Hi, people who build drill rigs, small crushers and carriers keep asking us for a steel-tracked undercarriage with nothing on top. They set their own machine on it and drive it from their own hydraulics. I'd like us to offer one, about 150 a year. It has to carry 10,000 kg on the move and 11,300 kg standing still. Every customer's frame is different, so give them plain, flat places to weld or drill. It will live in quarries and on muddy sites, among loose stone.

Fully loaded it should climb a 60 % slope, turn on the spot, and do about 3 km/h at full pull and 5 km/h on the flat. If the host's oil is cut, it must stop and hold on that slope. Each side gets 350 bar and 100 L/min through two G3/4 lines, plus a G3/8 case drain and a 35 bar G1/4 pilot line. Keep it within 4,000 mm long and 2,500 mm wide for the lorry, with at least 170 mm of clear ground under the middle. Mean ground pressure should stay below 60 kPa with the moving load. The driver must be able to take up track slack on site with what he carries anyway, and the wearing parts should follow common track sizes.

We're a small steel fabrication and machining shop. Our biggest lathe takes 300 mm diameter, and the hall crane lifts 3 t, so the finished chassis has to weigh less than that. Forgings and castings come in as blanks. I want parts and labour under 15,000 euros, so don't give me five versions of something where one would do.

**Design reasoning**

## What 10 t on a slope asks

I allow 2,680 kg for the chassis. Moving, that makes 12,680 kg or 124 kN.

- **Slope:** 60 % is 31°, so 124 × sin 31° = 64 kN, plus 8 % of the weight for rolling, 10 kN. Each track pulls 37 kN.
- **Turn on the spot:** with friction of 0.6, 0.6 × 124 × 3.0 / (4 × 1.8) = 31 kN a side, plus 5 kN for rolling.
- **Ledge or stone:** one track's share, 62 kN, can rest on a single roller.
- **Standing:** 111 kN on the host's seats.

## Shoe width against track length

With 400 mm shoes and 3,000 mm between wheel centres, the pressure is 124 / (2 × 0.4 × 3.0) = 52 kPa. Shoes of 300 mm would need 3.44 m between centres, which uses up the whole 4,000 mm. Shoes of 500 mm would add about 140 kg under a 3 t crane. The chain has the common 140 mm pitch and a 99 × 72 × 46 mm shoe bolt pattern.

## Choices between real alternatives

| Question | Chosen | Rejected, and why |
|---|---|---|
| Joining the tracks | Three straight tubes | An X needs two 2.75 m diagonals with mitred ends and a cut crossing: 5.5 m of tube against 4.6 m |
| Drive | Geared hub with its own motor | A direct motor needs 14,800 × 2π / 35 MPa = 2.7 L a turn, and a 16,000 N m brake at the sprocket; behind 47.5:1 the brake need hold only 337 N m |
| Slack | Grease cylinder | A screw leaves its thread in the mud and needs room to swing a spanner |
| Bottom rollers | Ten a side, 250 mm apart | Five at 500 mm are cheaper, but leave more than three links unsupported; at 250 mm every two links (280 mm) have a roller |

## Seats for an unknown machine

The cross beams are 150 × 200 × 8 mm tube, 1,140 mm apart, with flat tops 395 mm above the ground. If all 111 kN stands on the middle of one beam, the moment is 111 × 1.8 / 4 = 50 kN m. That gives about 185 MPa on the section through the drain hole, against 355 MPa yield.

## Side frames that twist in a turn

Each side frame has 10 mm walls 240 mm apart inside, under a 15 mm top plate. Rollers must enter from below, so the underside starts open. From the middle beam rearward, floors close the box 19 mm above the roller flanges. In plain twist (4A² / Σ(s/t)) this makes the section over a hundred times stiffer than the open one, so 4 mm is enough for most floors. Diaphragms stand in line with the webs of the middle and rear beams.

At the front a 110 mm slot lets the idler through the top plate. A doubler on top and a tie below stiffen this mouth.

## Pulling, and holding when the oil goes

| Per side | Needed | Available |
|---|---|---|
| Sprocket torque | 37 kN × 0.2375 m = 8,800 N m | 14,800 N m |
| Chain pull | 37 kN | 62 kN |
| Brake | 32 kN on the slope | 16,000 / 0.2375 = 67 kN |

The motor gives 62 cm³ × 350 bar / 2π = 345 N m; through 47.5:1 at 90 % that is the 14,800 N m. At 100 L/min the sprocket turns at 34 rpm, and 1.47 m a turn makes 3.0 km/h.

The sprocket lies between the hub's two bearings, which share a 62 kN pull as 36 and 26 kN. Twelve M16 screws on a 244 mm circle pass the torque to the frame at 10 kN each. Their face is machined after welding and left bare, so that friction holds.

The sprocket has 21 teeth at half the chain's pitch. A bush lies in every second gap, and the odd count brings the other gaps into use on the next turn.

## A chain that must give, but not too early

In reverse the idler bears both runs: 74 kN on the slope and 125 kN with the drive stalled. Two nested springs hold 95 kN, so the slope does not move them. After 40 mm of recoil they reach 126 kN. The outer one, of 36 mm wire, then works at 8 × 96 kN × 144 / (π × 36³) = 755 MPa, before the factor for curvature. With that factor, 1.40, it is 1,060 MPa, and the fatigue life of the 1,570 MPa steel has yet to be worked out.

A cylinder of 70 mm bore lies inside the outer spring; 126 kN makes 327 bar in the grease. It takes up 80 mm, which is 160 mm of a 7,420 mm chain or 2.2 %. Then a link comes out.

## One roller for 24 places

The carrier rollers are the bottom rollers turned over and sunk into the top plate. That makes 3,600 rollers a year from one set of dies. Each runs on two bronze bushes in oil behind metal face seals. With 62 kN on one roller, a bush sees 31,000 / (40 × 60) = 13 MPa.

## Materials and processes

| Pieces | Material | Process and what it asks |
|---|---|---|
| Walls, plates, floors, guards, motor and hose covers | S355 | Laser-cut (the 30 mm end plates flame-cut), a few bent; sniped corners clear the seams |
| Beams, strips, rails | S355 | Sawn stock; roller holes are tapped after welding, so the rollers stand in line |
| Links | 42CrMo4 | Forged with 5° draft; 31,800 a year pay for the dies |
| Roller halves and covers | C45 | Forged, then turned; covers also milled |
| Roller and idler shafts, track pins | 42CrMo4 | Turned, hardened, ground |
| Track bushes | 16MnCr5 | Turned, case-hardened |
| Roller and idler bushes | Phosphor bronze | Turned, groove broached |
| Idler, sprocket, yoke | 42CrMo4 | Sand-cast, milled; idler (372 mm) and sprocket (500 mm) exceed the lathe |
| Slide blocks | C45 | Milled |
| Cylinder, piston rod, gland, spring seats | C45 | Turned |
| Tie rod | 42CrMo4 | Turned |
| Recoil springs | Spring steel | Hot-coiled |

Travel drives, shoes, seals, grease valves, hose fittings and fasteners are bought.

## Hoses

Four hoses a side leave the motor forward, pass a rubber-lined slot in the end plate and follow the back of the rear beam to a bulkhead. The host connects there, to the G sizes given.

A stone could burst a 350 bar hose. Bare, the hoses would be open to that in the motor's shroud and for some 600 mm behind the beam, so 5 mm steel covers are bolted over both. The shroud reaches 5 mm past the port block, so that its cover lies flat; were it 10 mm shallower, the block would stand 5 mm out. The hose cover is screwed to the bulkhead's back and the end plate's edge, and stays 3 mm below the beam's top.

## Building and servicing

1. Weld rails, thrust wall and diaphragms between the walls, then the top plate, and the floors from below.
2. Join both side frames to the beams in a jig, machine the drive faces, tap the roller and cover holes and paint.
3. Bolt on rollers, drives and sprockets, fit the hoses and screw on their covers.
4. Slide in each idler with its compressed spring pack as one unit. It comes out the same way.
5. Close each chain with its master pin, fit the guards, bolt on the shoes, and pump up the tension.

## Check against the brief

| Target | Verdict |
|---|---|
| 10,000 / 11,300 kg | Beams met by calculation standing still, 185 of 355 MPa; for the move, fatigue at their drain holes and end welds has to be worked out; side frames to be load-tested |
| Under 3,000 kg | Met: estimate from catalogue chassis 2,350 kg; my tally of the pieces is nearer 2,680 kg |
| 4,000 × 2,500 mm | Met: 3,555 × 2,200 mm, and 3,635 mm long with the adjuster right out |
| 170 mm clear under the middle | Met: 195 mm under the beams; the end plates hang to 125 mm, but reach only 20 mm inside the shoes |
| Below 60 kPa | Met: 52 kPa mean |
| 60 % slope, turning | Pull met by calculation; the slope also needs a ground grip of 0.6 to 0.7, to be tested |
| 3 and 5 km/h | 3.0 and 5.1 km/h without leakage; to be tested |
| Hold with the oil cut | Brake torque met by calculation; grip and stopping to be tested |
| Slack taken up on site | Met: a grease gun through a window in the outer wall |
| Common track sizes | Partly met: pitch and shoe bolts are common sizes; rollers, idler and sprocket are our own and miss the target. These three must take the fitting sizes of a catalogue set for 140 mm chain; whether one such roller can still fill all 24 places has to be worked out |
| Flat places for any frame | Met: three beam tops, 110 mm flat and 1,400 mm long between the shoes; they lie 195 mm below the tops of the tracks, so a wider host needs risers |
| Host's oil lines | Met: two G3/4, one G3/8 and one G1/4 a side |
| 300 mm lathe | Met: the largest turned piece is 182 mm across |
| Mud and loose stone | Motor and hoses lie behind 5 mm steel covers; how these and the rest stand up to stone and mud is to be tested |
| 15,000 euros | Not costed, and open until parts and labour are priced before release; served by one roller design, straight sawn beams and a bought drive |

Weak spots, all still open:
- A stalled drive in reverse uses about 39 of the 40 mm of recoil. Springs a few per cent soft would let it reach the stop, so their tolerance must be set, and the tie rod and rear seat checked for that blow.
- The box is not fully closed ahead of the middle beam, and behind it the rear carrier roller's opening breaks the top plate. I must calculate the twist at both places before release.
- The motor and hose covers have to come off to reach the fittings, which means ten screws a side. Gaps of up to 20 mm let mud out from behind them, but also let small stones in. If the mud test shows chafed hoses, the gaps must be narrowed.
- Twenty bottom rollers cost more than ten; the costing must show whether the price bears them.

I have yet to put the catalogue fitting sizes into the model that follows. They hold up its release, because the roller dies depend on them.

design.py (build123d, millimetres) builds the pieces and their assembly, and ends with product, the parts list, where each made piece names the folder of its shop programs. Its other words: bodies: what moves as one, the first standing still; joins: how the copies of a body hold; joints: a tree, each at 0 in the pose drawn; stops: copies that meet at the end of a range; loops: pins that close a linkage; couples: gears, screws, belts and cables; rolls: how it runs on the floor; springs: their two ends; cables: drawn only; order: each copy with the way it comes from, and how far; show: about six seconds of the product at work; along: threaded on before the wire is fixed; carries: the load of its use; yearly: how many are made in a year; spec: the ratings, loads, sizes and flows of such a product; drives: what moves each axis; tools: tool points with their payload. Part 1 of 3:

FILE: design.py
"""Steel crawler undercarriage, 10 t class. x runs across, y to the rear from the frame's mouth, z up."""

import math
from functools import cache

from build123d import *


# ---------------------------------------------------------------- main sizes
# Sizes ending in _X are measured outward from the middle of a track.
GAUGE = 1800
SIDES = {"left": 1, "right": -1}
SPROCKET_Y, SPROCKET_Z = 3050, 295
IDLER_Y, IDLER_Z = 50, 290
SPRING_Z = 301  # the tensioner lies above the idler's axle, clear of the rollers
ROLLER_YS = [405 + 250 * k for k in range(10)]  # ten a side, under the frame
CARRIER_YS = [1030, 2030]

# ---------------------------------------------------------------- side frame
PLATE, TOP_T, THRUST_T, END_T = 10, 15, 25, 30  # plate thicknesses
FRAME_L = 2750
FRAME_BOTTOM, FRAME_TOP = 180, 410
WALL_X = 120  # inner face of both walls
STRIP_W, STRIP_T, STRIP_X = 50, 15, 87
INNER_STRIP_W = 30  # it lies inside the inner wall, and leaves that free for the beams' welds
INNER_STRIP_X = WALL_X - INNER_STRIP_W
WALL_BOTTOM, WALL_TOP = FRAME_BOTTOM + STRIP_T, FRAME_TOP - 5
WINDOW_Y, WINDOW_Z, WINDOW_L, WINDOW_H, WINDOW_R = 300, 282, 180, 58, 12
MOUTH_W, MOUTH_L, MOUTH_R = 110, 385, 15  # slot for the idler
DOUBLER_W, DOUBLER_Y = 220, (10, 470)
WELL_W, WELL_L = 2 * STRIP_X, 136  # opening under a carrier roller
RAIL_W, RAIL_T, RAIL_L, RAIL_GAP = 35, 15, 300, 100  # guides inside the mouth
RIB_W, RIB_T, RIB_R, RIB_L, RIB_OFFSET, RIB_SLOPE = 12, 6, 2.5, 415, 52.5, 45
MOUTH_TIE_Y = 285  # keeps the mouth from spreading
TROUGH_T, TROUGH_SLOPE, TROUGH_BEND_R, TROUGH_GAP, TROUGH_Y = 4, 18, 8, 1, 310  # under the springs
TROUGH_DRAIN_YS, TROUGH_DRAIN_L, TROUGH_DRAIN_LEG = (530, 780), 110, 17  # between the rollers
THRUST_RIB_L, THRUST_RIB_OFFSET = 90, 53  # behind the thrust wall
WEB_BOTTOM, WEB_SNIPE = 225, 15  # cross plates inside the box
FLOOR_Z, FLOOR_T, FLOOR_DRAIN_D, FLOOR_MUD_D = 235, 4, 40, 80  # floors close the box from the middle beam rearward
END_X, END_H = (-220, 150), 340
HOSE_X, HOSE_SLOT_W, HOSE_SLOT_L, TRIM_T, TRIM_LIP = -172, 44, 150, 3, 5  # the hoses' slots and their edge trim
DRIVE_PLATE_X, DRIVE_PLATE_R, DRIVE_FACE_X, DRIVE_FACE_D = (-97, -72), 143, -75, 278
SHROUD_X, SHROUD_T = (-200, DRIVE_PLATE_X[1]), 15  # reaches past the port block, so that a flat cover closes it
SHROUD_FLARE, SHROUD_FLARE_R = [(50, 10), (-35, 50), (SHROUD_X[1], 210)], 50  # x, and distance from the end plate
KNEE_W, KNEE_L, KNEE_OFFSET = 70, 160, 95  # gussets of the end plate
BEAM_W, BEAM_H, BEAM_R, BEAM_Z = 150, 200, 20, 295
BEAM_YS = [105 + 1140 * k for k in range(3)]
BEAM_L = GAUGE - 2 * (WALL_X + PLATE)
BEAM_WALL, BEAM_DRAIN_D = 8, 10
DIAPHRAGM_YS = sorted([sum(BEAM_YS[1:]) / 2, *(y + way * (BEAM_W - BEAM_WALL) / 2 for y in BEAM_YS[1:] for way in (-1, 1))])  # in line with the beams' webs
BAYS = list(zip(DIAPHRAGM_YS, DIAPHRAGM_YS[1:]))
BEAM_BAYS, MIDDLE_BAYS = [BAYS[0], BAYS[-1]], BAYS[1:-1]

# ---------------------------------------------------------------- guards
GUARD_X, GUARD_BOLT_X, GUARD_BOTTOM = 80, 106, 58
GUARD_TOP = FRAME_BOTTOM - PLATE
GUARD_FOOT_W = STRIP_X + STRIP_W - GUARD_X
IDLER_GUARD_Y, IDLER_GUARD_L, IDLER_GUARD_BOLTS, IDLER_GUARD_GUSSETS = 175, 320, (-125, 0, 125), (-80, 80)
CHAIN_GUARD_YS, CHAIN_GUARD_L, CHAIN_GUARD_BOLTS, CHAIN_GUARD_GUSSETS = CARRIER_YS, 120, (-18, 18), (-48, 48)
CHAIN_GUARD_SKID = 230
GUSSET_W, GUSSET_H = 44, 100

# ---------------------------------------------------------------- chain and shoes
# A link lies along y, pin at 0 and bush at PITCH, with its rail toward +z.
PITCH, LINKS = 140, 53
RAIL_H, FOOT_H, EYE_R = 40, 30, 26
LINK_INNER_X, LINK_PART_X, LINK_OUTER_X = 22, 42.5, 63  # widths of a 140 mm chain
LINK_WEB, RAIL_THICK = 12, 19
LINK_LAND, LINK_CORE, LINK_CORE_Y = 1, 5, (28, 112)  # flash land, and the middle where the halves overlap
FORGE_DRAFT, FORGE_STOCK = 5, 3
PIN_D, PIN_L, PIN_PRESS, PIN_PLAY = 24, 128, 0.08, 0.3
BUSH_D, BUSH_L, BUSH_PRESS = 36, 2 * LINK_PART_X, 0.08
SEAL_D, SEAL_DEPTH = 36, 5
MASTER_MARK_D, MASTER_MARK_DEPTH = 8, 4
SHOE_BOLTS = [(49.5, 47), (36, 93)]  # 99 x 72 x 46 track shoe pattern
NUT_SEAT, NUT_BOSS_W, NUT_WINDOW_W, NUT_WINDOW_H, NUT_WINDOW_R = 16, 32, 20, 30, 1.5
SHOE_NUT_W, SHOE_NUT_H = 19, 12
SHOE_W, SHOE_T, SHOE_END = 400, 8, 133
GROUSER_YS, GROUSER_H, GROUSER_ROOT, GROUSER_TIP = (19, 72, 125), 17, 15, 10
LIP = [(12, -FOOT_H), (-13, -17), (-17, -23), (-4, -29)]  # curls in under the next shoe
LIP_NOTCH_X, LIP_NOTCH_Y, LIP_NOTCH_R = (20, 66), 9, 8.5
PAD_HOLE_X, PAD_HOLE_D = 145, 14
MUD_SLOTS, MUD_SLOT_W = (62, 42), 22
PIN_Z = FOOT_H + SHOE_T + GROUSER_H
BEND_BACK, BEND_IN = 3, 38  # what a chain hinge allows

# ---------------------------------------------------------------- sprocket
TEETH, TOOTH_W, TOOTH_TIP_R, TOOTH_FLANK, TOOTH_PLAY = 21, 34, 250, 32, 0.5
SPROCKET_R = PITCH / 2 / math.sin(math.radians(360 / TEETH))  # a bush lies in every second gap
SPROCKET_WEB, SPROCKET_WEB_R, SPROCKET_RIM_R = 20, 165, 195
SPROCKET_PHASE = -71  # where the first pin lies

# ---------------------------------------------------------------- rollers and idler
TREAD_R, FLANGE_R, WAIST_R = 53, 68, 38
WAIST_X, TREAD_X, FLANGE_X, HUB_X = 17, (22, 66), (69, 78), 70  # under the chain
LABYRINTH_R = 46
OIL_ROOM_R, OIL_ROOM_X, PILOT_R, PILOT_L, PILOT_PLAY = 29, 14, 32, 3, 0.06  # the halves' spigot lies round the oil room
JOURNAL_D, JOURNAL_PLAY, STUB_D, STUB_PLAY = 40, 0.2, 35, 0.04  # a bush's bore shrinks 0.1 as it is pressed in
JOURNAL_X, SHAFT_X, END_FLOAT = 81.5, 118, 0.25
RING_X, RING_T, RING_W, RING_LUG, RING_GROOVE_D, RING_ROOM_D = 113, 1.5, 3.9, 5.6, 33, 48  # circlip DIN 471 35 x 1.5
STUB_GROOVE_X, STUB_GROOVE_D, STUB_GROOVE_W = 88, 31, 3.3  # squeezes an O-ring 30 x 2.5 by a fifth
STUB_PIN_D, STUB_PIN_L, STUB_PIN_DEPTH, STUB_PIN_POINT, DOWEL_HOLE_D = 8, 30, 7, 2.4, 8.5  # spring pin ISO 8752
OIL_DEPTH, OIL_CROSS_D, OIL_CROSS_X, OIL_GROOVE_W, OIL_GROOVE_DEPTH = 120, 5, 2, 3, 1
WHEEL_BORE, WHEEL_BUSH_PRESS, WHEEL_BUSH_X, WHEEL_BUSH_FLANGE_D = 46, 0.1, (20, 60), 54
FACE_SEAL_BORE, FACE_SEAL_D, FACE_SEAL_W, TORIC_BORE, TORIC_CORD = 56, 70, 9, 62, 6.5
HOUSING_R, HOUSING_LIP, HOUSING_DEPTH, HOUSING_RAMP = 37, 0.4, 10, 10  # for a toric face seal 56 x 70
COVER_X, COVER_R, COVER_DISC = 71.5, 44, 14.5
COVER_L = SHAFT_X - COVER_X
COVER_BOSS_R, COVER_WING, COVER_FOOT, COVER_FOOT_T = 30, 62, 32, 15
COVER_BOLT_X, COVER_BOLT_Y = 105, 45
COVER_EAR, COVER_EAR_R, COVER_BACK = 30, 10.5, COVER_DISC - 1  # where the milled faces begin
ROLLER_Z, CARRIER_Z = FRAME_BOTTOM - COVER_FOOT, FRAME_TOP + COVER_FOOT
IDLER_R, IDLER_W, IDLER_RIM_R, RIDGE_R, RIDGE_W = 170, 100, 146, 186, 36  # the ridge stays 6 clear of the bushes
IDLER_WEB, IDLER_HUB_R, IDLER_FILLET = 20, 52, 15
IDLER_MORE = 5  # on the radii of journal, bushes and seals, since the idler bears twice the pull in reverse
RAIL_PLAY, WALL_PLAY = 1, 1.5  # of a slide block to each rail and wall of the welded mouth
BLOCK_H, BLOCK_T, BLOCK_Y = RAIL_GAP - 2 * RAIL_PLAY, WALL_X - WALL_PLAY - COVER_X, 150
BLOCK_BOLT_X, BLOCK_BOLT_Z, BLOCK_THREAD = 93, 30, 20
BLOCK_BEVEL = 8  # clears the rails' fillet welds

# ---------------------------------------------------------------- tensioner
TAKE_UP, SLACKEN, RECOIL = 80, 20, 40  # the take-up lasts for 2.2 % of wear; then a link comes out
YOKE_FOOT_X, YOKE_FOOT_H, YOKE_FOOT_T, YOKE_SPOT_D = (72, 114), 86, 20, 20
YOKE_LEG_X, YOKE_LEG_H, YOKE_BAR_Y, YOKE_BAR_W, YOKE_BAR_H = (78, 108), 36, (195, 250), 148, 110
CAST_DRAFT, CAST_STOCK = 2, 3
ROD_D, ROD_BARE, SPIGOT_D, SPIGOT_PRESS, SPIGOT_L = 60, 27, 45, 0.07, 50
BORE_D, PISTON_PLAY, PISTON_L = 70, 0.4, 40
GUIDE_RING_T, GUIDE_RING_W, GUIDE_RING_GAP, PISTON_GUIDE_Z = 2.5, 15, 3, 4  # grooves to ISO 10766
CUP_Z, CUP_W, BACK_UP_W, CUP_GROOVE_W = 24, 8, 2, 11
GLAND_HEAD_D, GLAND_HEAD_L, GLAND_FLATS, GLAND_THREAD, GLAND_SCREWED, GLAND_L = 100, 9, 90, 80, 20, 35
GLAND_GUIDE_Z, WIPER_Z, WIPER_D, WIPER_W = 15, 3, 68, 5
GREASE_WAY_D, GREASE_WAY_Z, GREASE_WAY_POINT = 18, 4, 3.3
VALVE_Z, VALVE_SEAT, VALVE_SPOT_D, VALVE_THREAD, VALVE_STUD, VALVE_DIP = 13, 27, 24, 16, 16, 10
BARREL_D, BARREL_BASE, BARREL_COLLAR_D, BARREL_COLLAR_L, BARREL_BOSS_L = 96, 20, 115, 15, 38
TIE_D, TIE_THREAD, TIE_SCREWED, TIE_TAIL_THREAD, FINE_PITCH = 45, 30, 33, 70, 2
NUT_FLATS, NUT_H, LOCK_NUT_H = 46, 25.6, 15  # ISO 8673 and ISO 8675, M30 x 2
SPRING_WIRE, SPRING_D, SPRING_L, SPRING_FREE, SPRING_COILS = 36, 180, 535, 680, 11
INNER_WIRE, INNER_D, INNER_FREE, INNER_COILS = 21, 105, 450, 13
SPRING_GRADE = "60Si2Mn, 1570 MPa"
SEAT_D, SEAT_T, SEAT_PILOT_D, SEAT_PILOT_L = SPRING_D + 2, 20, SPRING_D - 2 * SPRING_WIRE - 2, 8
INNER_PILOT_D, INNER_PILOT_L = INNER_D - 2 * INNER_WIRE - 2, 10
SEAT_SPIGOT_D, SEAT_SPIGOT_L, SEAT_NOSE_D, SEAT_NOSE_L = 78, 13, 54, 35  # the cone finds the thrust wall's hole from 12 off
PISTON_Z = ROD_BARE + SLACKEN + GLAND_L + TAKE_UP
ROD_L = PISTON_Z + PISTON_L
BARREL_DEPTH = GLAND_L - GLAND_HEAD_L + TAKE_UP + PISTON_L + SLACKEN
BARREL_L = BARREL_DEPTH + BARREL_BASE + BARREL_BOSS_L
ROD_Y = IDLER_Y + YOKE_BAR_Y[1]
GLAND_Y = ROD_Y + ROD_BARE + SLACKEN
BARREL_Y = GLAND_Y + GLAND_HEAD_L
SPRING_Y, INNER_Y = BARREL_Y + BARREL_COLLAR_L + SEAT_T, BARREL_Y + BARREL_DEPTH + BARREL_BASE
INNER_L = SPRING_Y + SPRING_L - SEAT_PILOT_L - INNER_Y
THRUST_Y = SPRING_Y + SPRING_L + SEAT_T
TIE_BODY = INNER_Y + INNER_L - INNER_PILOT_L - RECOIL - BARREL_Y - BARREL_L
TIE_TAIL = RECOIL + INNER_PILOT_L + SEAT_PILOT_L + SEAT_T + SEAT_NOSE_L + 46

# ---------------------------------------------------------------- travel drive; z is outward
HUB_D, DRIVE_END = 250, 152
DRIVE_SPIGOT_D, DRIVE_CIRCLE, HUB_CIRCLE, DRIVE_BOLTS = 210, 244, 282, 12  # travel drive faces
DRIVE_FLANGE_Z, HUB_FLANGE_Z = (DRIVE_FACE_X, -50), (-32, -SPROCKET_WEB / 2)
MODULE, RING_TEETH, PRESSURE_ANGLE, BACKLASH = 3, 69, 25, 0.4
SUN_1, PLANET_1, PLANETS_1, STAGE_1_Z = 9, 30, 3, (112, 132)
SUN_2, PLANET_2, PLANETS_2, STAGE_2_Z = 15, 27, 4, (44, 98)
ORBIT_1, ORBIT_2 = MODULE * (SUN_1 + PLANET_1) / 2, MODULE * (SUN_2 + PLANET_2) / 2
RATIO = 1 - (1 + RING_TEETH / SUN_1) * (1 + RING_TEETH / SUN_2)
CARRIER_RATIO, STAGE_1_TURN = -RING_TEETH / SUN_2, 180 / RING_TEETH
PLANET_1_RATIO, PLANET_2_RATIO = (1 - CARRIER_RATIO) * RING_TEETH / PLANET_1, RING_TEETH / PLANET_2
RING_Z, LID_CIRCLE, LID_SCREWS, LID_SCREW_L, LID_SINK, PLUG_R = (42, 137), 232, 12, 115, 9, 70
RING_DOWELS, RING_DOWEL_D, RING_DOWEL_L, POST_2_D = 6, 10, 24, 42  # the dowels pass the torque to the hub, at 270 MPa of shear
MAIN_BEARING_ZS, MOTOR_BEARING_ZS, DRIVE_SEAL_Z, RING_NUT_Z = (-34, 6), (-158, 20), -48, (28, 40)
PISTONS, PISTON_D, PISTON_R, SWASH_ANGLE, ROTOR_R = 9, 19, 35, 19, 52  # 62 cm3 a turn
SPLINE, SPLINE_Z, BLOCK_CIRCLE, BLOCK_SCREWS = 15, (19, 43), 184, [30, 98, 262, 330]  # the spline is drawn as a hexagon
BRAKE_Z, BRAKE_LEAF, BRAKE_DISCS, BRAKE_R, BRAKE_STEP_Z = -115, 3, 3, (79, 85), -126
BRAKE_SPRING_T, BRAKE_SPRING_CONE, BRAKE_SEAL_ZS = 3.5, 1.5, (-121, -132)
MOTOR_BACK, PORT_BLOCK_Z, PORT_FACE, PORT_BLOCK_H = -140, -195, 60, 164
# G thread (ISO 228): diameter, pitch, hexagon, hose diameter, length of the stud (ISO 1179)
G_SIZES = {"G3/4": (26.44, 1.814, 32, 28, 16), "G3/8": (16.66, 1.337, 22, 17, 12), "G1/4": (13.16, 1.337, 19, 14, 12)}
PORTS = [("G3/4", 64), ("G3/8", 17), ("G1/4", -19), ("G3/4", -64)]  # A, case drain, second speed, B, a spanner's jaw apart
HOSE_ROW = [52, 16, -14, -52]  # the same hoses, drawn together in the slots
PORT_DEPTH, FITTING_L, HOSE_BEND = 18, 75, 250
HOSE_OFFSET, GUIDE_X, GUIDE_W, GUIDE_H = 50, -450, 90, 180  # behind the rear beam
BULKHEAD_X, BULKHEAD_W, BULKHEAD_T, BULKHEAD_H = -740, 80, 40, 170
BEAM_BACK = BEAM_YS[-1] + BEAM_W / 2

# ---------------------------------------------------------------- covers of motor and hoses
SHEET, SHEET_TAP = 5, 18  # thickness, and depth of the M8 holes that hold the covers
MOTOR_COVER_GAP, MOTOR_DRAIN_D, MOTOR_DRAIN = 3, 20, (-100, 131)
HOSE_COVER_H, HOSE_COVER_ZS = 194, (38, -38)  # the screws pass between the bulkhead's ports
# Places on the hose cover are measured rearward from the beam and outward from the bulkhead.
HOSE_COVER_BENDS = [(BULKHEAD_W, BULKHEAD_T + 4), (FRAME_L - BEAM_BACK - 4, END_X[0] - BULKHEAD_X)]
HOSE_COVER_END = FRAME_L + END_T / 2 - BEAM_BACK  # middle of the end plate's edge
HOSE_COVER_RIM = [(280, 532), (110, 600), (0, 600)]  # stays 8 off the end gussets

LOW = (Align.CENTER, Align.CENTER, Align.MIN)


def turned(outline):
    """A round piece from its half section (r, z); a third number rounds that corner."""
    with BuildPart() as piece:
        with BuildSketch(Plane.XZ) as section:
            Polygon(*[corner[:2] for corner in outline], align=None)
            for r, z, radius in [corner for corner in outline if len(corner) == 3]:
                fillet(section.vertices().sort_by_distance((r, z, 0))[0], radius)
        revolve(axis=Axis.Z)
    return piece.part


def ring(inner, outer, z0, z1):
    return turned([(inner, z0), (outer, z0), (outer, z1), (inner, z1)])


def both_ways(half):
    """Completes an outline that is symmetric about z = 0."""
    return half + [(r, -z, *radius) for r, z, *radius in reversed(half) if z]


def wider(outline, more):
    return [(r + more, z) for r, z in outline]


def polar(radius, angle):
    return radius * math.cos(math.radians(angle)), radius * math.sin(math.radians(angle))


def bolt_circle(diameter, count, first=15):
    return [polar(diameter / 2, first + 360 * k / count) for k in range(count)]


# ================================================================ side frame and beams
def wall_plate(bottom):
    with BuildPart() as wall:
        with BuildSketch():
            with Locations((0, bottom)):
                Rectangle(FRAME_L, WALL_TOP - bottom, align=Align.MIN)
        extrude(amount=PLATE)
    return wall.part


def make_inner_wall():
    return wall_plate(FRAME_BOTTOM)


def make_outer_wall():
    with BuildPart() as wall:
        add(wall_plate(WALL_BOTTOM))
        with BuildSketch():  # window for the grease gun
            with Locations((WINDOW_Y, WINDOW_Z)):
                RectangleRounded(WINDOW_L, WINDOW_H, WINDOW_R)
        extrude(amount=PLATE, mode=Mode.SUBTRACT)
    return wall.part


def slotted(width, start, end):
    """A plate's outline with the idler's slot in its front end."""
    with BuildSketch() as outline:
        with Locations((start, 0)):
            Rectangle(end - start, width, align=(Align.MIN, Align.CENTER))
        RectangleRounded(2 * MOUTH_L, MOUTH_W, MOUTH_R, mode=Mode.SUBTRACT)
    return outline.sketch


CARRIER_HOLES = [(y + a * COVER_BOLT_Y, b * COVER_BOLT_X) for y in CARRIER_YS for a in (-1, 1) for b in (-1, 1)]
CARRIER_DOWELS = [(y, b * COVER_BOLT_X) for y in CARRIER_YS for b in (-1, 1)]
GUARD_BOLT_YS = [IDLER_GUARD_Y + y for y in IDLER_GUARD_BOLTS] + [middle + y for middle in CHAIN_GUARD_YS for y in CHAIN_GUARD_BOLTS]


def strip_holes(edge):
    """By their diameter: M14 and a dowel's hole for the rollers, M12 for the guards."""
    return {14: [(y + a * COVER_BOLT_Y, COVER_BOLT_X - edge) for y in ROLLER_YS for a in (-1, 1)],
            DOWEL_HOLE_D: [(y, COVER_BOLT_X - edge) for y in ROLLER_YS], 12: [(y, GUARD_BOLT_X - edge) for y in GUARD_BOLT_YS]}


def make_top_plate():
    with BuildPart() as plate:
        extrude(slotted(2 * WALL_X, 0, FRAME_L), amount=TOP_T)
        with BuildSketch():
            with Locations(*[(y, 0) for y in CARRIER_YS]):
                RectangleRounded(WELL_L, WELL_W, PLATE)
        extrude(amount=TOP_T, mode=Mode.SUBTRACT)
        with Locations(*CARRIER_HOLES):
            Hole(14 / 2)  # M14
        with Locations(*CARRIER_DOWELS):
            Hole(DOWEL_HOLE_D / 2)
    return plate.part


def make_mouth_doubler():
    with BuildPart() as plate:
        extrude(slotted(DOUBLER_W, *DOUBLER_Y), amount=PLATE)
        fillet(plate.edges().filter_by(Axis.Z).group_by(Axis.X)[-1], PLATE)
    return plate.part


def roller_strip(edge, width):
    with BuildPart() as strip:
        Box(FRAME_L, width, STRIP_T, align=(Align.MIN, Align.MIN, Align.CENTER))
        for d, places in strip_holes(edge).items():
            with Locations(*places):
                Hole(d / 2)
    return strip.part


def make_roller_strip():
    return roller_strip(STRIP_X, STRIP_W)


def make_inner_roller_strip():
    return roller_strip(INNER_STRIP_X, INNER_STRIP_W)


def make_mouth_tie():
    with BuildPart() as tie:
        Box(STRIP_X + INNER_STRIP_X, STRIP_W, STRIP_T, align=(Align.CENTER, Align.MIN, Align.CENTER))
    return tie.part


def make_guide_rail():
    with BuildPart() as rail:
        Box(RAIL_W, RAIL_L, RAIL_T, align=(Align.CENTER, Align.MIN, Align.CENTER))
    return rail.part


def make_mouth_rib():
    """Round-edged flat bar, whose rear end slopes down to the wall at -z."""
    with BuildPart() as rib:
        with BuildSketch(Plane.XZ):
            RectangleRounded(RIB_W, RIB_T, RIB_R)
        extrude(amount=-RIB_L - RIB_T)
        split(bisect_by=Plane(origin=(0, RIB_L, 0), z_dir=(0, *polar(1, RIB_SLOPE))), keep=Keep.BOTTOM)
    return rib.part


TROUGH_L = THRUST_Y - SEAT_T / 2 + 2 - TROUGH_Y
TROUGH_LEG = WALL_X / math.cos(math.radians(TROUGH_SLOPE)) - (TROUGH_BEND_R + TROUGH_T) * math.tan(math.radians(TROUGH_SLOPE))
TROUGH_Z = SPRING_Z - (SEAT_D / 2 + TROUGH_GAP - TROUGH_BEND_R) / math.cos(math.radians(TROUGH_SLOPE))  # of the bend's centre


def trough_section(length):
    """A shallow V with legs of this length, about the centre of its bend."""
    with BuildSketch() as section:
        with BuildLine():
            inner, outer = (CenterArc((0, 0), radius, 270 - TROUGH_SLOPE, 2 * TROUGH_SLOPE) for radius in (TROUGH_BEND_R, TROUGH_BEND_R + TROUGH_T))
            for end, angle in ((0, 180 - TROUGH_SLOPE), (1, TROUGH_SLOPE)):
                leg = Vector(polar(length, angle))
                Polyline(inner @ end, inner @ end + leg, outer @ end + leg, outer @ end)
        make_face()
    return section.sketch


def make_spring_trough():
    """Carries the spring pack to its seat, ties the walls, and keeps the rollers' stones out of the coils."""
    with BuildPart() as trough:
        extrude(Plane.XZ * trough_section(TROUGH_LEG), amount=TROUGH_L, dir=(0, 1, 0))
        for y in TROUGH_DRAIN_YS:
            extrude(Plane.XZ.offset(TROUGH_Y - y) * trough_section(TROUGH_DRAIN_LEG), amount=TROUGH_DRAIN_L / 2, both=True, mode=Mode.SUBTRACT)
    return trough.part


def web_outline():
    """Fills the box above the rollers; the top corners clear the seams."""
    with BuildSketch() as web:
        with Locations((0, WEB_BOTTOM)):
            Rectangle(2 * WALL_X, FRAME_TOP - TOP_T - WEB_BOTTOM, align=(Align.CENTER, Align.MIN))
        chamfer(web.vertices().group_by(Axis.Y)[-1], WEB_SNIPE)
    return web.sketch


def make_diaphragm():
    with BuildPart() as web:
        extrude(web_outline(), amount=PLATE)
    return web.part


def make_thrust_wall():
    with BuildPart() as web:
        extrude(web_outline(), amount=THRUST_T)
        with Locations((0, SPRING_Z)):
            Hole(SEAT_SPIGOT_D / 2 + 0.5)
    return web.part


def make_thrust_rib():
    with BuildPart() as rib:
        with BuildSketch() as outline:
            Rectangle(2 * WALL_X, THRUST_RIB_L, align=(Align.CENTER, Align.MIN))
            chamfer(outline.vertices().group_by(Axis.Y)[0], WEB_SNIPE)
        extrude(amount=PLATE)
    return rib.part


TAIL_FLOOR_Y = DIAPHRAGM_YS[-1] + PLATE / 2


def floor_plate(length, thickness, drain):
    """Closes the box against twist between two cross plates; the corners clear their seams."""
    with BuildPart() as floor:
        with BuildSketch() as outline:
            Rectangle(2 * WALL_X, length)
            chamfer(outline.vertices(), WEB_SNIPE)
            Circle(drain / 2, mode=Mode.SUBTRACT)
        extrude(amount=thickness)
    return floor.part


def make_beam_floor():
    front, rear = BEAM_BAYS[0]
    return floor_plate(rear - front - PLATE, FLOOR_T, FLOOR_DRAIN_D)


def make_middle_floor():
    """Its hole lets out the mud that falls in past a carrier roller."""
    front, rear = MIDDLE_BAYS[0]
    return floor_plate(rear - front - PLATE, FLOOR_T, FLOOR_MUD_D)


def make_tail_floor():
    return floor_plate(FRAME_L - TAIL_FLOOR_Y, PLATE, FLOOR_DRAIN_D)


def make_end_plate():
    with BuildPart() as plate:
        with BuildSketch():
            with Locations((sum(END_X) / 2, SPROCKET_Z)):
                RectangleRounded(END_X[1] - END_X[0], END_H, PLATE)
            with Locations((HOSE_X, SPROCKET_Z)):
                SlotOverall(HOSE_SLOT_L, HOSE_SLOT_W, rotation=90, mode=Mode.SUBTRACT)
        extrude(amount=END_T)
        with BuildSketch(Plane.YZ.offset(END_X[0])):  # M8 for the hose cover
            with Locations(*[(SPROCKET_Z + z, END_T / 2) for z in HOSE_COVER_ZS]):
                Circle(8 / 2)
        extrude(amount=SHEET_TAP, mode=Mode.SUBTRACT)
    return plate.part


def gusset_outline(width, length):
    with BuildSketch() as gusset:
        Polygon((0, 0), (0, -length), (PLATE, -length), (width, -PLATE), (width, 0), align=None)
    return gusset.sketch


def make_end_gusset():
    with BuildPart() as gusset:
        extrude(gusset_outline(KNEE_W, KNEE_L), amount=PLATE)
    return gusset.part


DRIVE_REACH = SPROCKET_Y - FRAME_L - END_T


def d_shape(radius, reach=DRIVE_REACH):
    """Runs from the end plate round the sprocket's axis."""
    with BuildSketch() as shape:
        Rectangle(reach, 2 * radius, align=(Align.MAX, Align.CENTER))
        Circle(radius)
    return shape.sketch


def make_drive_plate():
    """Seat and face are machined together on the welded frame, and stay free of paint."""
    back, front = DRIVE_PLATE_X
    with BuildPart() as plate:
        extrude(d_shape(DRIVE_PLATE_R), amount=front - back)
        with Locations((0, 0, front - back)):
            Hole(DRIVE_FACE_D / 2, front - DRIVE_FACE_X)
        with Locations((0, 0, DRIVE_FACE_X - back)):
            CounterSinkHole(DRIVE_SPIGOT_D / 2, DRIVE_SPIGOT_D / 2 + 1, counter_sink_angle=90)
        with Locations(*bolt_circle(DRIVE_CIRCLE, DRIVE_BOLTS)):
            Hole(17.5 / 2)
    return plate.part


def shroud_leg(length):
    """From the end plate rearward. It flares outward past the box's middle, and so bears on the inner wall but not on the outer."""
    flare = [(run, x - SHROUD_X[0]) for x, run in SHROUD_FLARE]
    with BuildSketch() as leg:
        Polygon((0, 0), (length, 0), (length, flare[-1][1]), *reversed(flare), (0, flare[0][1]), align=None)
        fillet(leg.vertices().sort_by_distance((*flare[1], 0))[0], SHROUD_FLARE_R)
    return leg.sketch


SHROUD_RIM = DRIVE_PLATE_R + SHROUD_T / 2
MOTOR_COVER_HOLES = [(-220, way * SHROUD_RIM) for way in (1, -1)] + [polar(SHROUD_RIM, way * angle) for angle in (90, 30) for way in (1, -1)]


def make_motor_cover():
    """Closes the shroud toward the middle. It has a drain at top and bottom, and so fits either side."""
    with BuildPart() as cover:
        extrude(d_shape(DRIVE_PLATE_R + SHROUD_T, DRIVE_REACH - MOTOR_COVER_GAP), amount=SHEET)
        with Locations(*MOTOR_COVER_HOLES):
            Hole(9 / 2)
        with Locations(*[(MOTOR_DRAIN[0], way * MOTOR_DRAIN[1]) for way in (1, -1)]):
            Hole(MOTOR_DRAIN_D / 2)
    return cover.part


def make_motor_shroud():
    outside, height = DRIVE_PLATE_R + SHROUD_T, SHROUD_FLARE[0][0] - SHROUD_X[0]
    with BuildPart() as band:
        extrude(d_shape(outside), amount=height)
        extrude(d_shape(DRIVE_PLATE_R), amount=height, mode=Mode.SUBTRACT)
        extrude(Plane.XZ * Pos(-DRIVE_REACH, 0) * shroud_leg(DRIVE_REACH + 2 * outside), amount=2 * outside, both=True, mode=Mode.INTERSECT)
        with Locations(*[(x, y, 0) for x, y in MOTOR_COVER_HOLES]):
            Cylinder(8 / 2, SHEET_TAP, align=LOW, mode=Mode.SUBTRACT)  # M8
    return band.part


def make_cross_beam():
    with BuildPart() as beam:
        with BuildSketch(Plane.YZ):
            RectangleRounded(BEAM_W, BEAM_H, BEAM_R)
            RectangleRounded(BEAM_W - 2 * BEAM_WALL, BEAM_H - 2 * BEAM_WALL, BEAM_R - BEAM_WALL, mode=Mode.SUBTRACT)
        extrude(amount=BEAM_L / 2, both=True)
        with Locations((0, 0, -BEAM_H / 2)):  # vents the weld and drains the tube
            Cylinder(BEAM_DRAIN_D / 2, 3 * BEAM_WALL, mode=Mode.SUBTRACT)
    return beam.part


def make_hose_guide():
    with BuildPart() as guide:
        with BuildSketch() as outline:
            Rectangle(GUIDE_W, GUIDE_H, align=(Align.MIN, Align.CENTER))
            fillet(outline.vertices().group_by(Axis.X)[-1], 2 * PLATE)
            with Locations((HOSE_OFFSET, 0)):
                SlotOverall(HOSE_SLOT_L, HOSE_SLOT_W, rotation=90, mode=Mode.SUBTRACT)
        extrude(amount=PLATE)
    return guide.part


def make_bulkhead():
    """The hoses screw into one face, the host's lines into the other."""
    with BuildPart() as block:
        Box(BULKHEAD_W, BULKHEAD_H, BULKHEAD_T, align=(Align.MIN, Align.CENTER, Align.MIN))
        for size, place in PORTS:
            with Locations((HOSE_OFFSET, place)):
                Hole(G_SIZES[size][0] / 2)
        with BuildSketch(Plane.YZ.offset(BULKHEAD_W)):  # M8 for the hose cover
            with Locations(*[(z, BULKHEAD_T / 2) for z in HOSE_COVER_ZS]):
                Circle(8 / 2)
        extrude(amount=-SHEET_TAP, mode=Mode.SUBTRACT)
    return block.part


def make_hose_cover():
    """Bent to lie flat on the bulkhead's back and on the end plate's edge. Turned over, it fits the other side."""
    (back, turn), (reach, edge) = HOSE_COVER_BENDS
    lean, end = math.atan2(reach - back, edge - turn), FRAME_L + END_T - BEAM_BACK
    hollow = [(back + SHEET, turn - SHEET * math.tan(lean / 2)), (reach + SHEET * math.tan(math.pi / 4 - lean / 2), edge - SHEET)]
    with BuildPart() as cover:
        with BuildSketch() as section:
            Polygon((back, 0), (back + SHEET, 0), *hollow, (end, edge - SHEET), (end, edge), (reach, edge), (back, turn), align=None)
            for corners, radius in ((hollow, SHEET), (HOSE_COVER_BENDS, 2 * SHEET)):
                for corner in corners:
                    fillet(section.vertices().sort_by_distance((*corner, 0))[0], radius)
        extrude(amount=HOSE_COVER_H / 2, both=True)
        with Locations(Plane.YZ.offset(back)):
            with Locations(*[(BULKHEAD_T / 2, z) for z in HOSE_COVER_ZS]):
                Hole(9 / 2)
        with Locations(Plane.XZ.offset(-edge)):
            with Locations(*[(HOSE_COVER_END, z) for z in HOSE_COVER_ZS]):
                Hole(9 / 2)
    return cover.part


def make_hose_cover_shelf():
    """One lies above the hoses and one below."""
    (back, turn), (reach, edge) = HOSE_COVER_BENDS
    with BuildPart() as shelf:
        with BuildSketch():
            Polygon((0, BULKHEAD_T + 2), *[(back + t * (reach - back), turn + t * (edge - turn)) for t in (0.03, 0.97)], *HOSE_COVER_RIM, align=None)
        extrude(amount=SHEET / 2, both=True)
    return shelf.part


# ================================================================ guards
def guard_foot(length, bolts):
    with BuildPart() as foot:
        Box(length, GUARD_FOOT_W, PLATE, align=(Align.CENTER, Align.MIN, Align.CENTER))
        with Locations(*[(y, GUARD_BOLT_X - GUARD_X) for y in bolts]):
            Hole(13.5 / 2)
    return foot.part


def make_idler_guard_foot():
    return guard_foot(IDLER_GUARD_L, IDLER_GUARD_BOLTS)


def make_chain_guard_foot():
    return guard_foot(CHAIN_GUARD_L, CHAIN_GUARD_BOLTS)


def make_idler_guard():
    end = IDLER_GUARD_L / 2
    with BuildPart() as blade:
        with BuildSketch() as outline:
            Polygon((-end, GUARD_TOP), (-end, GUARD_BOTTOM), (end - 40, GUARD_BOTTOM), (end, GUARD_BOTTOM + 25), (end, GUARD_TOP), align=None)
            fillet(outline.vertices().group_by(Axis.X)[0].sort_by(Axis.Y)[0], 85)  # follows the idler
        extrude(amount=PLATE)
    return blade.part


def make_chain_guard():
    neck, skid = CHAIN_GUARD_L / 2, CHAIN_GUARD_SKID / 2
    half = [(skid - 30, GUARD_BOTTOM), (skid, GUARD_BOTTOM + 20), (skid, GUARD_BOTTOM + 34), (neck, GUARD_TOP - 30), (neck, GUARD_TOP)]
    with BuildPart() as blade:
        with BuildSketch():  # the skid reaches under the two rollers beside it
            Polygon(*half, *[(-y, z) for y, z in reversed(half)], align=None)
        extrude(amount=PLATE)
    return blade.part


def make_guard_gusset():
    with BuildPart() as gusset:
        extrude(gusset_outline(GUSSET_W, GUSSET_H), amount=PLATE)
    return gusset.part


# ================================================================ chain
def link_layers():
    """The pin's half of a link as forged, each outline with its depth: web, rail with eye, nut boss and middle."""
    top, foot, depth = RAIL_H + FORGE_STOCK, -FOOT_H - FORGE_STOCK, LINK_OUTER_X - LINK_PART_X - LINK_LAND / 2
    front, back = LINK_CORE_Y
    with BuildSketch() as web:
        Polygon((0, 2 - EYE_R), (front + 3, foot + 1), (66, foot + 1), (70, top - 1), (-1, top - 1), (-19, 15), align=None)
    with BuildSketch() as rail:
        Polygon((3, RAIL_H - RAIL_THICK), (94, RAIL_H - RAIL_THICK), (103, top - 10), (103, top), (-3, top), (-9, top - 12), align=None)
        fillet(rail.vertices().group_by(Axis.Y)[0].sort_by(Axis.X)[-1], 6)
        Circle(EYE_R)
        fillet([v for v in rail.vertices() if v.Y > 0 and abs(math.hypot(v.X, v.Y) - EYE_R) < 0.01], 3)
    with BuildSketch() as boss:
        with Locations((SHOE_BOLTS[0][1], foot)):
            RectangleRounded(NUT_BOSS_W, -foot - NUT_SEAT + 3, 4, align=(Align.CENTER, Align.MIN))
    with BuildSketch() as middle:
        Polygon((front + 4, foot), (back - 4, foot), (back, foot + 10), (back, 10), (back - 8, top + 1), (front + 8, top + 1), (front, 10), (front, foot + 10), align=None)
    return [(web.sketch, LINK_WEB), (rail.sketch, depth), (boss.sketch, depth - 2), (middle.sketch, LINK_CORE)]


@cache
def link_forging():
    """An offset link with its draft. The bush's half is the pin's half turned about the middle."""
    layers, parting = link_layers(), Plane.YZ.offset(LINK_PART_X + LINK_LAND / 2)
    with BuildPart() as half:
        for outline, depth in layers:
            extrude(parting * outline, amount=depth, dir=(1, 0, 0), taper=FORGE_DRAFT)
    with BuildPart() as link:
        add(half.part)
        add(half.part.rotate(Axis((LINK_PART_X, PITCH / 2, 0), (0, 0, 1)), 180))
        extrude(parting * layers[-1][0], amount=LINK_LAND, dir=(-1, 0, 0))
    return link.part


def make_left_link():
    with BuildPart() as link:
        add(link_forging())
        with Locations((LINK_PART_X, PITCH / 2, -FOOT_H)):  # rail and shoe seat are milled flat
            Box(PITCH, 2 * PITCH, RAIL_H + FOOT_H, align=LOW, mode=Mode.INTERSECT)
        with BuildSketch(Plane.YZ):
            Circle(PIN_D / 2)
            with Locations((PITCH, 0)):
                Circle(BUSH_D / 2)
            with Locations(*[(y, NUT_WINDOW_H / 2 - NUT_SEAT) for _, y in SHOE_BOLTS]):
                RectangleRounded(NUT_WINDOW_W, NUT_WINDOW_H, NUT_WINDOW_R)
        extrude(amount=LINK_OUTER_X, mode=Mode.SUBTRACT)
        with BuildSketch(Plane.YZ.offset(LINK_PART_X + LINK_LAND / 2)):  # room for the seal
            Circle(SEAL_D / 2)
        extrude(amount=SEAL_DEPTH, mode=Mode.SUBTRACT)
        with Locations(*[(x, y, -FOOT_H) for x, y in SHOE_BOLTS]):
            Cylinder(12.5 / 2, FOOT_H, align=LOW, mode=Mode.SUBTRACT)
    return link.part


def make_right_link():
    left = make_left_link()
    with BuildPart() as link:
        add(left)
        mirror(about=Plane.YZ, mode=Mode.REPLACE)
    return link.part


PIN_R, TRACK_BUSH_R, TRACK_BORE_R = (PIN_D + PIN_PRESS) / 2, (BUSH_D + BUSH_PRESS) / 2, (PIN_D + PIN_PLAY) / 2
TRACK_PIN = both_ways([(0, PIN_L / 2), (PIN_R - 1, PIN_L / 2), (PIN_R, PIN_L / 2 - 2)])
TRACK_BUSH = both_ways([(TRACK_BORE_R, BUSH_L / 2 - 0.5), (TRACK_BORE_R + 0.5, BUSH_L / 2), (TRACK_BUSH_R - 0.8, BUSH_L / 2), (TRACK_BUSH_R, BUSH_L / 2 - 1.5)])


def make_track_pin():
    return turned(TRACK_PIN)


def make_master_pin():
    """Closes the loop; its dimple marks it and centres the drift."""
    with BuildPart() as pin:
        add(turned(TRACK_PIN))
        with Locations((0, 0, PIN_L / 2)):
            Cylinder(MASTER_MARK_D / 2, 2 * MASTER_MARK_DEPTH, mode=Mode.SUBTRACT)
    return pin.part


def make_track_bush():
    return turned(TRACK_BUSH)


def make_track_seal():
    # 6.5 long as sold, and drawn squeezed to 5.5
    return ring(PIN_R + 0.2, SEAL_D / 2, 0, SEAL_DEPTH + LINK_LAND / 2)


SHOE_HOLES = [(way * x, y) for x, y in SHOE_BOLTS for way in (1, -1)]
PAD_HOLES = [(way * PAD_HOLE_X, y) for _, y in SHOE_BOLTS for way in (1, -1)]


def make_shoe():
    """Cropped and punched from hot-rolled triple-grouser section; it is bought."""
    sole = -FOOT_H - SHOE_T
    grousers = [(y + way * w / 2, z) for y in GROUSER_YS for way, w, z in ((-1, GROUSER_ROOT, sole), (-1, GROUSER_TIP, -PIN_Z), (1, GROUSER_TIP, -PIN_Z), (1, GROUSER_ROOT, sole))]
    with BuildPart() as shoe:
        with BuildSketch(Plane.YZ) as section:
            Polygon(*LIP, *grousers[:-1], (SHOE_END, -FOOT_H), align=None)
            fillet([v for v in section.vertices() if v.Y < 1 - PIN_Z], 2)
            fillet([v for v in section.vertices() if abs(v.Y - sole) < 0.1], 3)
        extrude(amount=SHOE_W / 2, both=True)
        with BuildSketch():
            with Locations(*SHOE_HOLES):
                Circle(12.5 / 2)
            with Locations(*PAD_HOLES):
                Circle(PAD_HOLE_D / 2)
            for length, (_, y) in zip(MUD_SLOTS, SHOE_BOLTS):  # the teeth push mud out here
                with Locations((0, y)):
                    SlotOverall(length, MUD_SLOT_W)
            with Locations(*[(way * sum(LIP_NOTCH_X) / 2, LIP_NOTCH_Y) for way in (1, -1)]):  # for the links' eyes
                RectangleRounded(LIP_NOTCH_X[1] - LIP_NOTCH_X[0], 2 * EYE_R, LIP_NOTCH_R, align=(Align.CENTER, Align.MAX))
        extrude(amount=-PIN_Z, mode=Mode.SUBTRACT)
    return shoe.part


# ================================================================ sprocket
def tooth_outline():
    """Round roots that seat the bushes, and straight flanks that let them in."""
    root = BUSH_D / 2 + TOOTH_PLAY
    with BuildSketch() as gap:
        with BuildLine():
            seat = CenterArc((SPROCKET_R, 0), root, 90 + TOOTH_FLANK, 180 - 2 * TOOTH_FLANK)
            Polyline(seat @ 1, seat @ 1 + Vector(polar(2 * root, -TOOTH_FLANK)), seat @ 0 + Vector(polar(2 * root, TOOTH_FLANK)), seat @ 0)
        make_face()
    with BuildSketch() as wheel:
        Circle(TOOTH_TIP_R)
        with PolarLocations(0, TEETH):
            add(gap.sketch, mode=Mode.SUBTRACT)
    return wheel.sketch


def make_sprocket():
    web, rim = SPROCKET_WEB / 2, TOOTH_W / 2
    with BuildPart() as sprocket:
        extrude(tooth_outline(), amount=rim, both=True)
        with BuildSketch(Plane.XZ):  # dished on both faces
            for way in (1, -1):
                Polygon((0, way * web), (SPROCKET_WEB_R, way * web), (SPROCKET_WEB_R, way * (web + CAST_STOCK)), (SPROCKET_RIM_R, way * rim), (0, way * rim), align=None)
        revolve(axis=Axis.Z, mode=Mode.SUBTRACT)
        add(turned([(0, -web), (HUB_D / 2 + 1, -web), (HUB_D / 2, 1 - web), (HUB_D / 2, web), (0, web)]), mode=Mode.SUBTRACT)
        with Locations(*bolt_circle(HUB_CIRCLE, DRIVE_BOLTS)):
            Hole(15.5 / 2)
    return sprocket.part


# ================================================================ rollers
# A face seal's housing as (radius, depth): a lip that keeps the toric in, then the ramp that turns its squeeze into face load.
RAMP_START = 2
HOUSING = [(HOUSING_R + 0.5, 0), (HOUSING_R, 0.5), (HOUSING_R, 1.2), (HOUSING_R + HOUSING_LIP, RAMP_START),
           (HOUSING_R + HOUSING_LIP - (HOUSING_DEPTH - RAMP_START) * math.tan(math.radians(HOUSING_RAMP)), HOUSING_DEPTH)]
SEAL_FACE_X = (HUB_X + COVER_X) / 2  # each iron ring floats 1.75 off its housing's floor
WHEEL_HOUSING = [(r, HUB_X - depth) for r, depth in HOUSING]
WHEEL_SEATS = [*WHEEL_HOUSING, (WHEEL_BORE / 2 + 0.5, WHEEL_BUSH_X[1]), (WHEEL_BORE / 2, WHEEL_BUSH_X[1] - 0.5)]
ROLLER_OUTSIDE = [(WAIST_R - 4, 0), (WAIST_R, 4), (WAIST_R, WAIST_X), (TREAD_R - 2, TREAD_X[0] - 2), (TREAD_R, TREAD_X[0]), (TREAD_R, TREAD_X[1]),
                  (FLANGE_R - 2, FLANGE_X[0]), (FLANGE_R, FLANGE_X[0] + 2), (FLANGE_R, FLANGE_X[1] - 2), (FLANGE_R - 2, FLANGE_X[1])]
ROLLER_INSIDE = [(LABYRINTH_R + 3, FLANGE_X[1]), (LABYRINTH_R, HUB_X), *WHEEL_SEATS, (WHEEL_BORE / 2, WHEEL_BUSH_X[0]), (OIL_ROOM_R, OIL_ROOM_X)]
ROLLER_SOCKET = [(OIL_ROOM_R, PILOT_L + 0.5), (PILOT_R, PILOT_L + 0.5), (PILOT_R, 0.3), (PILOT_R + 0.3, 0)]
ROLLER_SPIGOT = [(OIL_ROOM_R, -PILOT_L), (PILOT_R - 0.5, -PILOT_L), (PILOT_R - PILOT_PLAY / 2, 0.5 - PILOT_L), (PILOT_R - PILOT_PLAY / 2, 0)]


def make_roller_half():
    """It is welded to the spigot half at the bevelled waist."""
    return turned(ROLLER_OUTSIDE + ROLLER_INSIDE + ROLLER_SOCKET)


def make_roller_spigot_half():
    return turned(ROLLER_OUTSIDE + ROLLER_INSIDE + ROLLER_SPIGOT)


JOURNAL_R, STUB_R = (JOURNAL_D - JOURNAL_PLAY) / 2, (STUB_D - STUB_PLAY) / 2
SHAFT_STUB = [(STUB_R - 1, SHAFT_X), (STUB_R, SHAFT_X - 1.5), (STUB_R, JOURNAL_X)]
SHAFT_JOURNAL = [(JOURNAL_R - 0.5, JOURNAL_X), (JOURNAL_R, JOURNAL_X - 1)]
STUB_PIN_R = STUB_D / 2 - STUB_PIN_DEPTH  # where the pin's hole ends
RING_GROOVE_W = RING_T + 0.1
OIL_D, OIL_THREAD, OIL_PLUG_L = 10.5, 12, 8  # for a plug DIN 906 M12 x 1.5


def wheel_shaft(more):
    """Stands still in a roller or idler. A pin in each stub clocks both ends alike."""
    with BuildPart() as shaft:
        add(turned(both_ways([(0, SHAFT_X), *SHAFT_STUB, *wider(SHAFT_JOURNAL, more)])))
        for way in (1, -1):
            add(ring(STUB_GROOVE_D / 2, STUB_D, way * STUB_GROOVE_X, way * (STUB_GROOVE_X + STUB_GROOVE_W)), mode=Mode.SUBTRACT)
            add(ring(RING_GROOVE_D / 2, STUB_D, way * RING_X, way * (RING_X + RING_GROOVE_W)), mode=Mode.SUBTRACT)
        with Locations((0, 0, SHAFT_X)):
            Hole(OIL_D / 2, OIL_DEPTH)
            Hole(12 / 2, OIL_THREAD)
        with BuildSketch(Plane.YZ):
            with Locations((0, OIL_CROSS_X)):
                Circle(OIL_CROSS_D / 2)
        extrude(amount=-JOURNAL_D, mode=Mode.SUBTRACT)
        with Locations(Plane.ZX.offset(STUB_PIN_R)):
            with Locations((COVER_BOLT_X, 0), (-COVER_BOLT_X, 0)):
                add(turned([(0, -STUB_PIN_POINT), (STUB_PIN_D / 2, 0), (STUB_PIN_D / 2, STUB_D), (0, STUB_D)]), mode=Mode.SUBTRACT)
    return shaft.part


def make_roller_shaft():
    return wheel_shaft(0)


def make_idler_shaft():
    return wheel_shaft(IDLER_MORE)


BUSH_SEAT_R, BUSH_END = (WHEEL_BORE + WHEEL_BUSH_PRESS) / 2, JOURNAL_X - END_FLOAT
WHEEL_BUSH_OUTSIDE = [(BUSH_SEAT_R - 0.8, WHEEL_BUSH_X[0]), (BUSH_SEAT_R, WHEEL_BUSH_X[0] + 2), (BUSH_SEAT_R, WHEEL_BUSH_X[1]), (WHEEL_BUSH_FLANGE_D / 2, WHEEL_BUSH_X[1]), (WHEEL_BUSH_FLANGE_D / 2, BUSH_END)]
WHEEL_BUSH_INSIDE = [(JOURNAL_D / 2, BUSH_END), (JOURNAL_D / 2, WHEEL_BUSH_X[0] + 1), (JOURNAL_D / 2 + 1, WHEEL_BUSH_X[0])]


def wheel_bush(more):
    """Its flange takes the side thrust, between the wheel's shoulder and the cover. Its groove leads the oil there and to the face seal."""
    with BuildPart() as bush:
        add(turned(wider(WHEEL_BUSH_OUTSIDE + WHEEL_BUSH_INSIDE, more)))
        Box(JOURNAL_D / 2 + more + OIL_GROOVE_DEPTH, OIL_GROOVE_W, BUSH_END, align=(Align.MIN, Align.CENTER, Align.MIN), mode=Mode.SUBTRACT)
    return bush.part


def make_roller_bush():
    return wheel_bush(0)


def make_idler_bush():
    return wheel_bush(IDLER_MORE)


def face_seal(bore, outside, width):
    """One lapped iron ring in its rubber toric; the face is at z = 0."""
    inner, outer = bore / 2, outside / 2
    return turned([(inner + 1, 0), (outer - 3, 0), (outer - 3, 2), (outer, 4.5), (outer, width), (inner, width), (inner, 3.5)])


def wheel_seal(more):
    """A lapped iron ring with its ramp of 15 degrees; the face is at z = 0."""
    inner, outer = FACE_SEAL_BORE / 2 + more, FACE_SEAL_D / 2 + more
    return turned([(inner + 2, 0), (outer, 0), (outer, 1.5), (outer - 2.5, 2.5), (outer - 4.25, FACE_SEAL_W), (inner, FACE_SEAL_W), (inner, 2)])


def toric(more):
    """Squeezed a fifth between the ramps of ring and housing."""
    return o_ring(TORIC_BORE + 2 * more, TORIC_CORD)


def make_circlip():
    inner = RING_GROOVE_D / 2
    with BuildPart() as clip:
        with BuildSketch():
            with Locations((-1, 0)):  # widest opposite the gap
                Circle(inner + RING_W - 1)
            with Locations(*[polar(inner + RING_LUG / 2 - 0.2, way * 14) for way in (1, -1)]):
                Circle(RING_LUG / 2 + 0.2)
                Circle(2.5 / 2, mode=Mode.SUBTRACT)
            Circle(inner, mode=Mode.SUBTRACT)
            Rectangle(RING_ROOM_D, 4, align=(Align.MIN, Align.CENTER), mode=Mode.SUBTRACT)
        extrude(amount=RING_T)
    return clip.part


def shaft_seat(more, length):
    """Seal housing, thrust face, shaft seat and room for the circlip, in a cover or slide block."""
    clip = RING_X - COVER_X
    return turned([(0, 0), *wider(HOUSING, more), (STUB_D / 2 + 1, HOUSING_DEPTH), (STUB_D / 2, HOUSING_DEPTH + 1), (STUB_D / 2, clip), (RING_ROOM_D / 2, clip), (RING_ROOM_D / 2, length), (0, length)])


@cache
def cover_forging(stock=0):
    """A disc that shields the seal, and a boss with two wings; the foot faces +y."""
    under = COVER_FOOT - COVER_FOOT_T - FORGE_STOCK - 1
    with BuildPart() as cover:
        with BuildSketch(Plane.XY.offset(COVER_DISC)) as boss:
            Circle(COVER_BOSS_R)
            with Locations((0, under)):
                RectangleRounded(2 * COVER_WING, COVER_FOOT + FORGE_STOCK + 1 - under, 4, align=(Align.CENTER, Align.MIN))
            fillet([v for v in boss.vertices() if abs(v.X) < COVER_BOSS_R and abs(v.Y - under) < 0.1], 5)
        extrude(amount=COVER_L - COVER_DISC + stock, taper=FORGE_DRAFT)
        add(turned([(0, -stock), (COVER_R - (COVER_DISC + stock) * math.tan(math.radians(FORGE_DRAFT)), -stock), (COVER_R, COVER_DISC), (0, COVER_DISC)]))
    return cover.part

def make_roller_cover():
    with BuildPart() as cover:
        add(cover_forging())
        with Locations((0, COVER_FOOT, COVER_BACK)):  # the foot is milled flat
            Box(3 * COVER_WING, COVER_FOOT, COVER_L, align=(Align.CENTER, Align.MIN, Align.MIN), mode=Mode.SUBTRACT)
        with BuildSketch(Plane.XZ.offset(COVER_FOOT_T - COVER_FOOT)):  # seats of the bolt heads, with room for a socket
            with Locations(*[(way * (COVER_EAR + COVER_WING / 2), COVER_BACK + COVER_WING / 2) for way in (1, -1)]):
                RectangleRounded(COVER_WING, COVER_WING, COVER_EAR_R)
        extrude(amount=2 * COVER_R, mode=Mode.SUBTRACT)
        add(shaft_seat(0, COVER_L), mode=Mode.SUBTRACT)
        with Locations(Plane.XZ):
            with Locations(*[(way * COVER_BOLT_Y, COVER_BOLT_X - COVER_X) for way in (1, -1)]):
                Hole(15.5 / 2)
        with Locations(Plane.ZX.offset(COVER_FOOT)):  # the pin stands out of the foot as its dowel
            with Locations((COVER_BOLT_X - COVER_X, 0)):
                Hole(STUB_PIN_D / 2, COVER_FOOT)
    return cover.part


# ================================================================ idler and tensioner
IDLER_DISH = [(IDLER_RIM_R + CAST_STOCK, IDLER_W / 2, 3), (IDLER_RIM_R, IDLER_WEB / 2, IDLER_FILLET), (IDLER_HUB_R + CAST_STOCK, IDLER_WEB / 2, IDLER_FILLET), (IDLER_HUB_R, HUB_X)]


def make_idler():
    """The ridge runs between the links, whose rails lie on the treads."""
    rim = [(RIDGE_R, 0), (RIDGE_R - 1, RIDGE_W / 2), (IDLER_R, RIDGE_W / 2), (IDLER_R, IDLER_W / 2)]
    return turned(both_ways(rim + IDLER_DISH + wider(WHEEL_SEATS, IDLER_MORE)))


def make_slide_block():
    with BuildPart() as block:
        with BuildSketch():
            Circle(BLOCK_H / 2)
            Rectangle(BLOCK_Y, BLOCK_H, align=(Align.MIN, Align.CENTER))
        extrude(amount=BLOCK_T)
        chamfer(block.edges().group_by(Axis.Z)[-1].sort_by(Axis.X)[:-1], BLOCK_BEVEL)
        add(shaft_seat(IDLER_MORE, BLOCK_T), mode=Mode.SUBTRACT)
        with BuildSketch(Plane.YZ):
            with Locations((0, COVER_BOLT_X - COVER_X)):
                Circle(STUB_PIN_D / 2)
        extrude(amount=-BLOCK_H, mode=Mode.SUBTRACT)
        with Locations(Plane.YZ.offset(BLOCK_Y)):
            with Locations(*[(way * BLOCK_BOLT_Z, BLOCK_BOLT_X - COVER_X) for way in (1, -1)]):
                Hole(12 / 2, BLOCK_THREAD)  # M12
                Hole(10.2 / 2, BLOCK_THREAD + 6)
    return block.part


YOKE_HOLES = [(a * BLOCK_BOLT_X, b * BLOCK_BOLT_Z) for a in (1, -1) for b in (1, -1)]


@cache
def yoke_casting():
    """Two feet, two legs round the idler and a cross bar, parted at z = 0."""
    (inner, outer), (front, back) = YOKE_LEG_X, YOKE_BAR_Y
    start, ankle = BLOCK_Y - CAST_STOCK - 2, BLOCK_Y + YOKE_FOOT_T + CAST_STOCK
    with BuildSketch() as legs:
        with Locations((0, BLOCK_Y)):
            Rectangle(2 * outer, back - CAST_STOCK - BLOCK_Y, align=(Align.CENTER, Align.MIN))
            Rectangle(2 * inner, front + 2 - BLOCK_Y, align=(Align.CENTER, Align.MIN), mode=Mode.SUBTRACT)
        fillet(legs.vertices().group_by(Axis.Y)[-1], 35)
        fillet(legs.vertices().filter_by_position(Axis.Y, front, front + 3), 30)
    with BuildSketch() as feet:
        with Locations(*[(way * sum(YOKE_FOOT_X) / 2, start) for way in (1, -1)]):
            RectangleRounded(YOKE_FOOT_X[1] - YOKE_FOOT_X[0], ankle - start, 4, align=(Align.CENTER, Align.MIN))
    with BuildSketch() as bar:
        with Locations((0, front)):
            RectangleRounded(YOKE_BAR_W, back + CAST_STOCK + 1 - front, 8, align=(Align.CENTER, Align.MIN))
    with BuildPart() as yoke:
        for outline, height in ((legs, YOKE_LEG_H), (feet, YOKE_FOOT_H), (bar, YOKE_BAR_H)):
            extrude(outline.sketch, amount=height / 2, taper=CAST_DRAFT)
        mirror(about=Plane.XY)
    return yoke.part
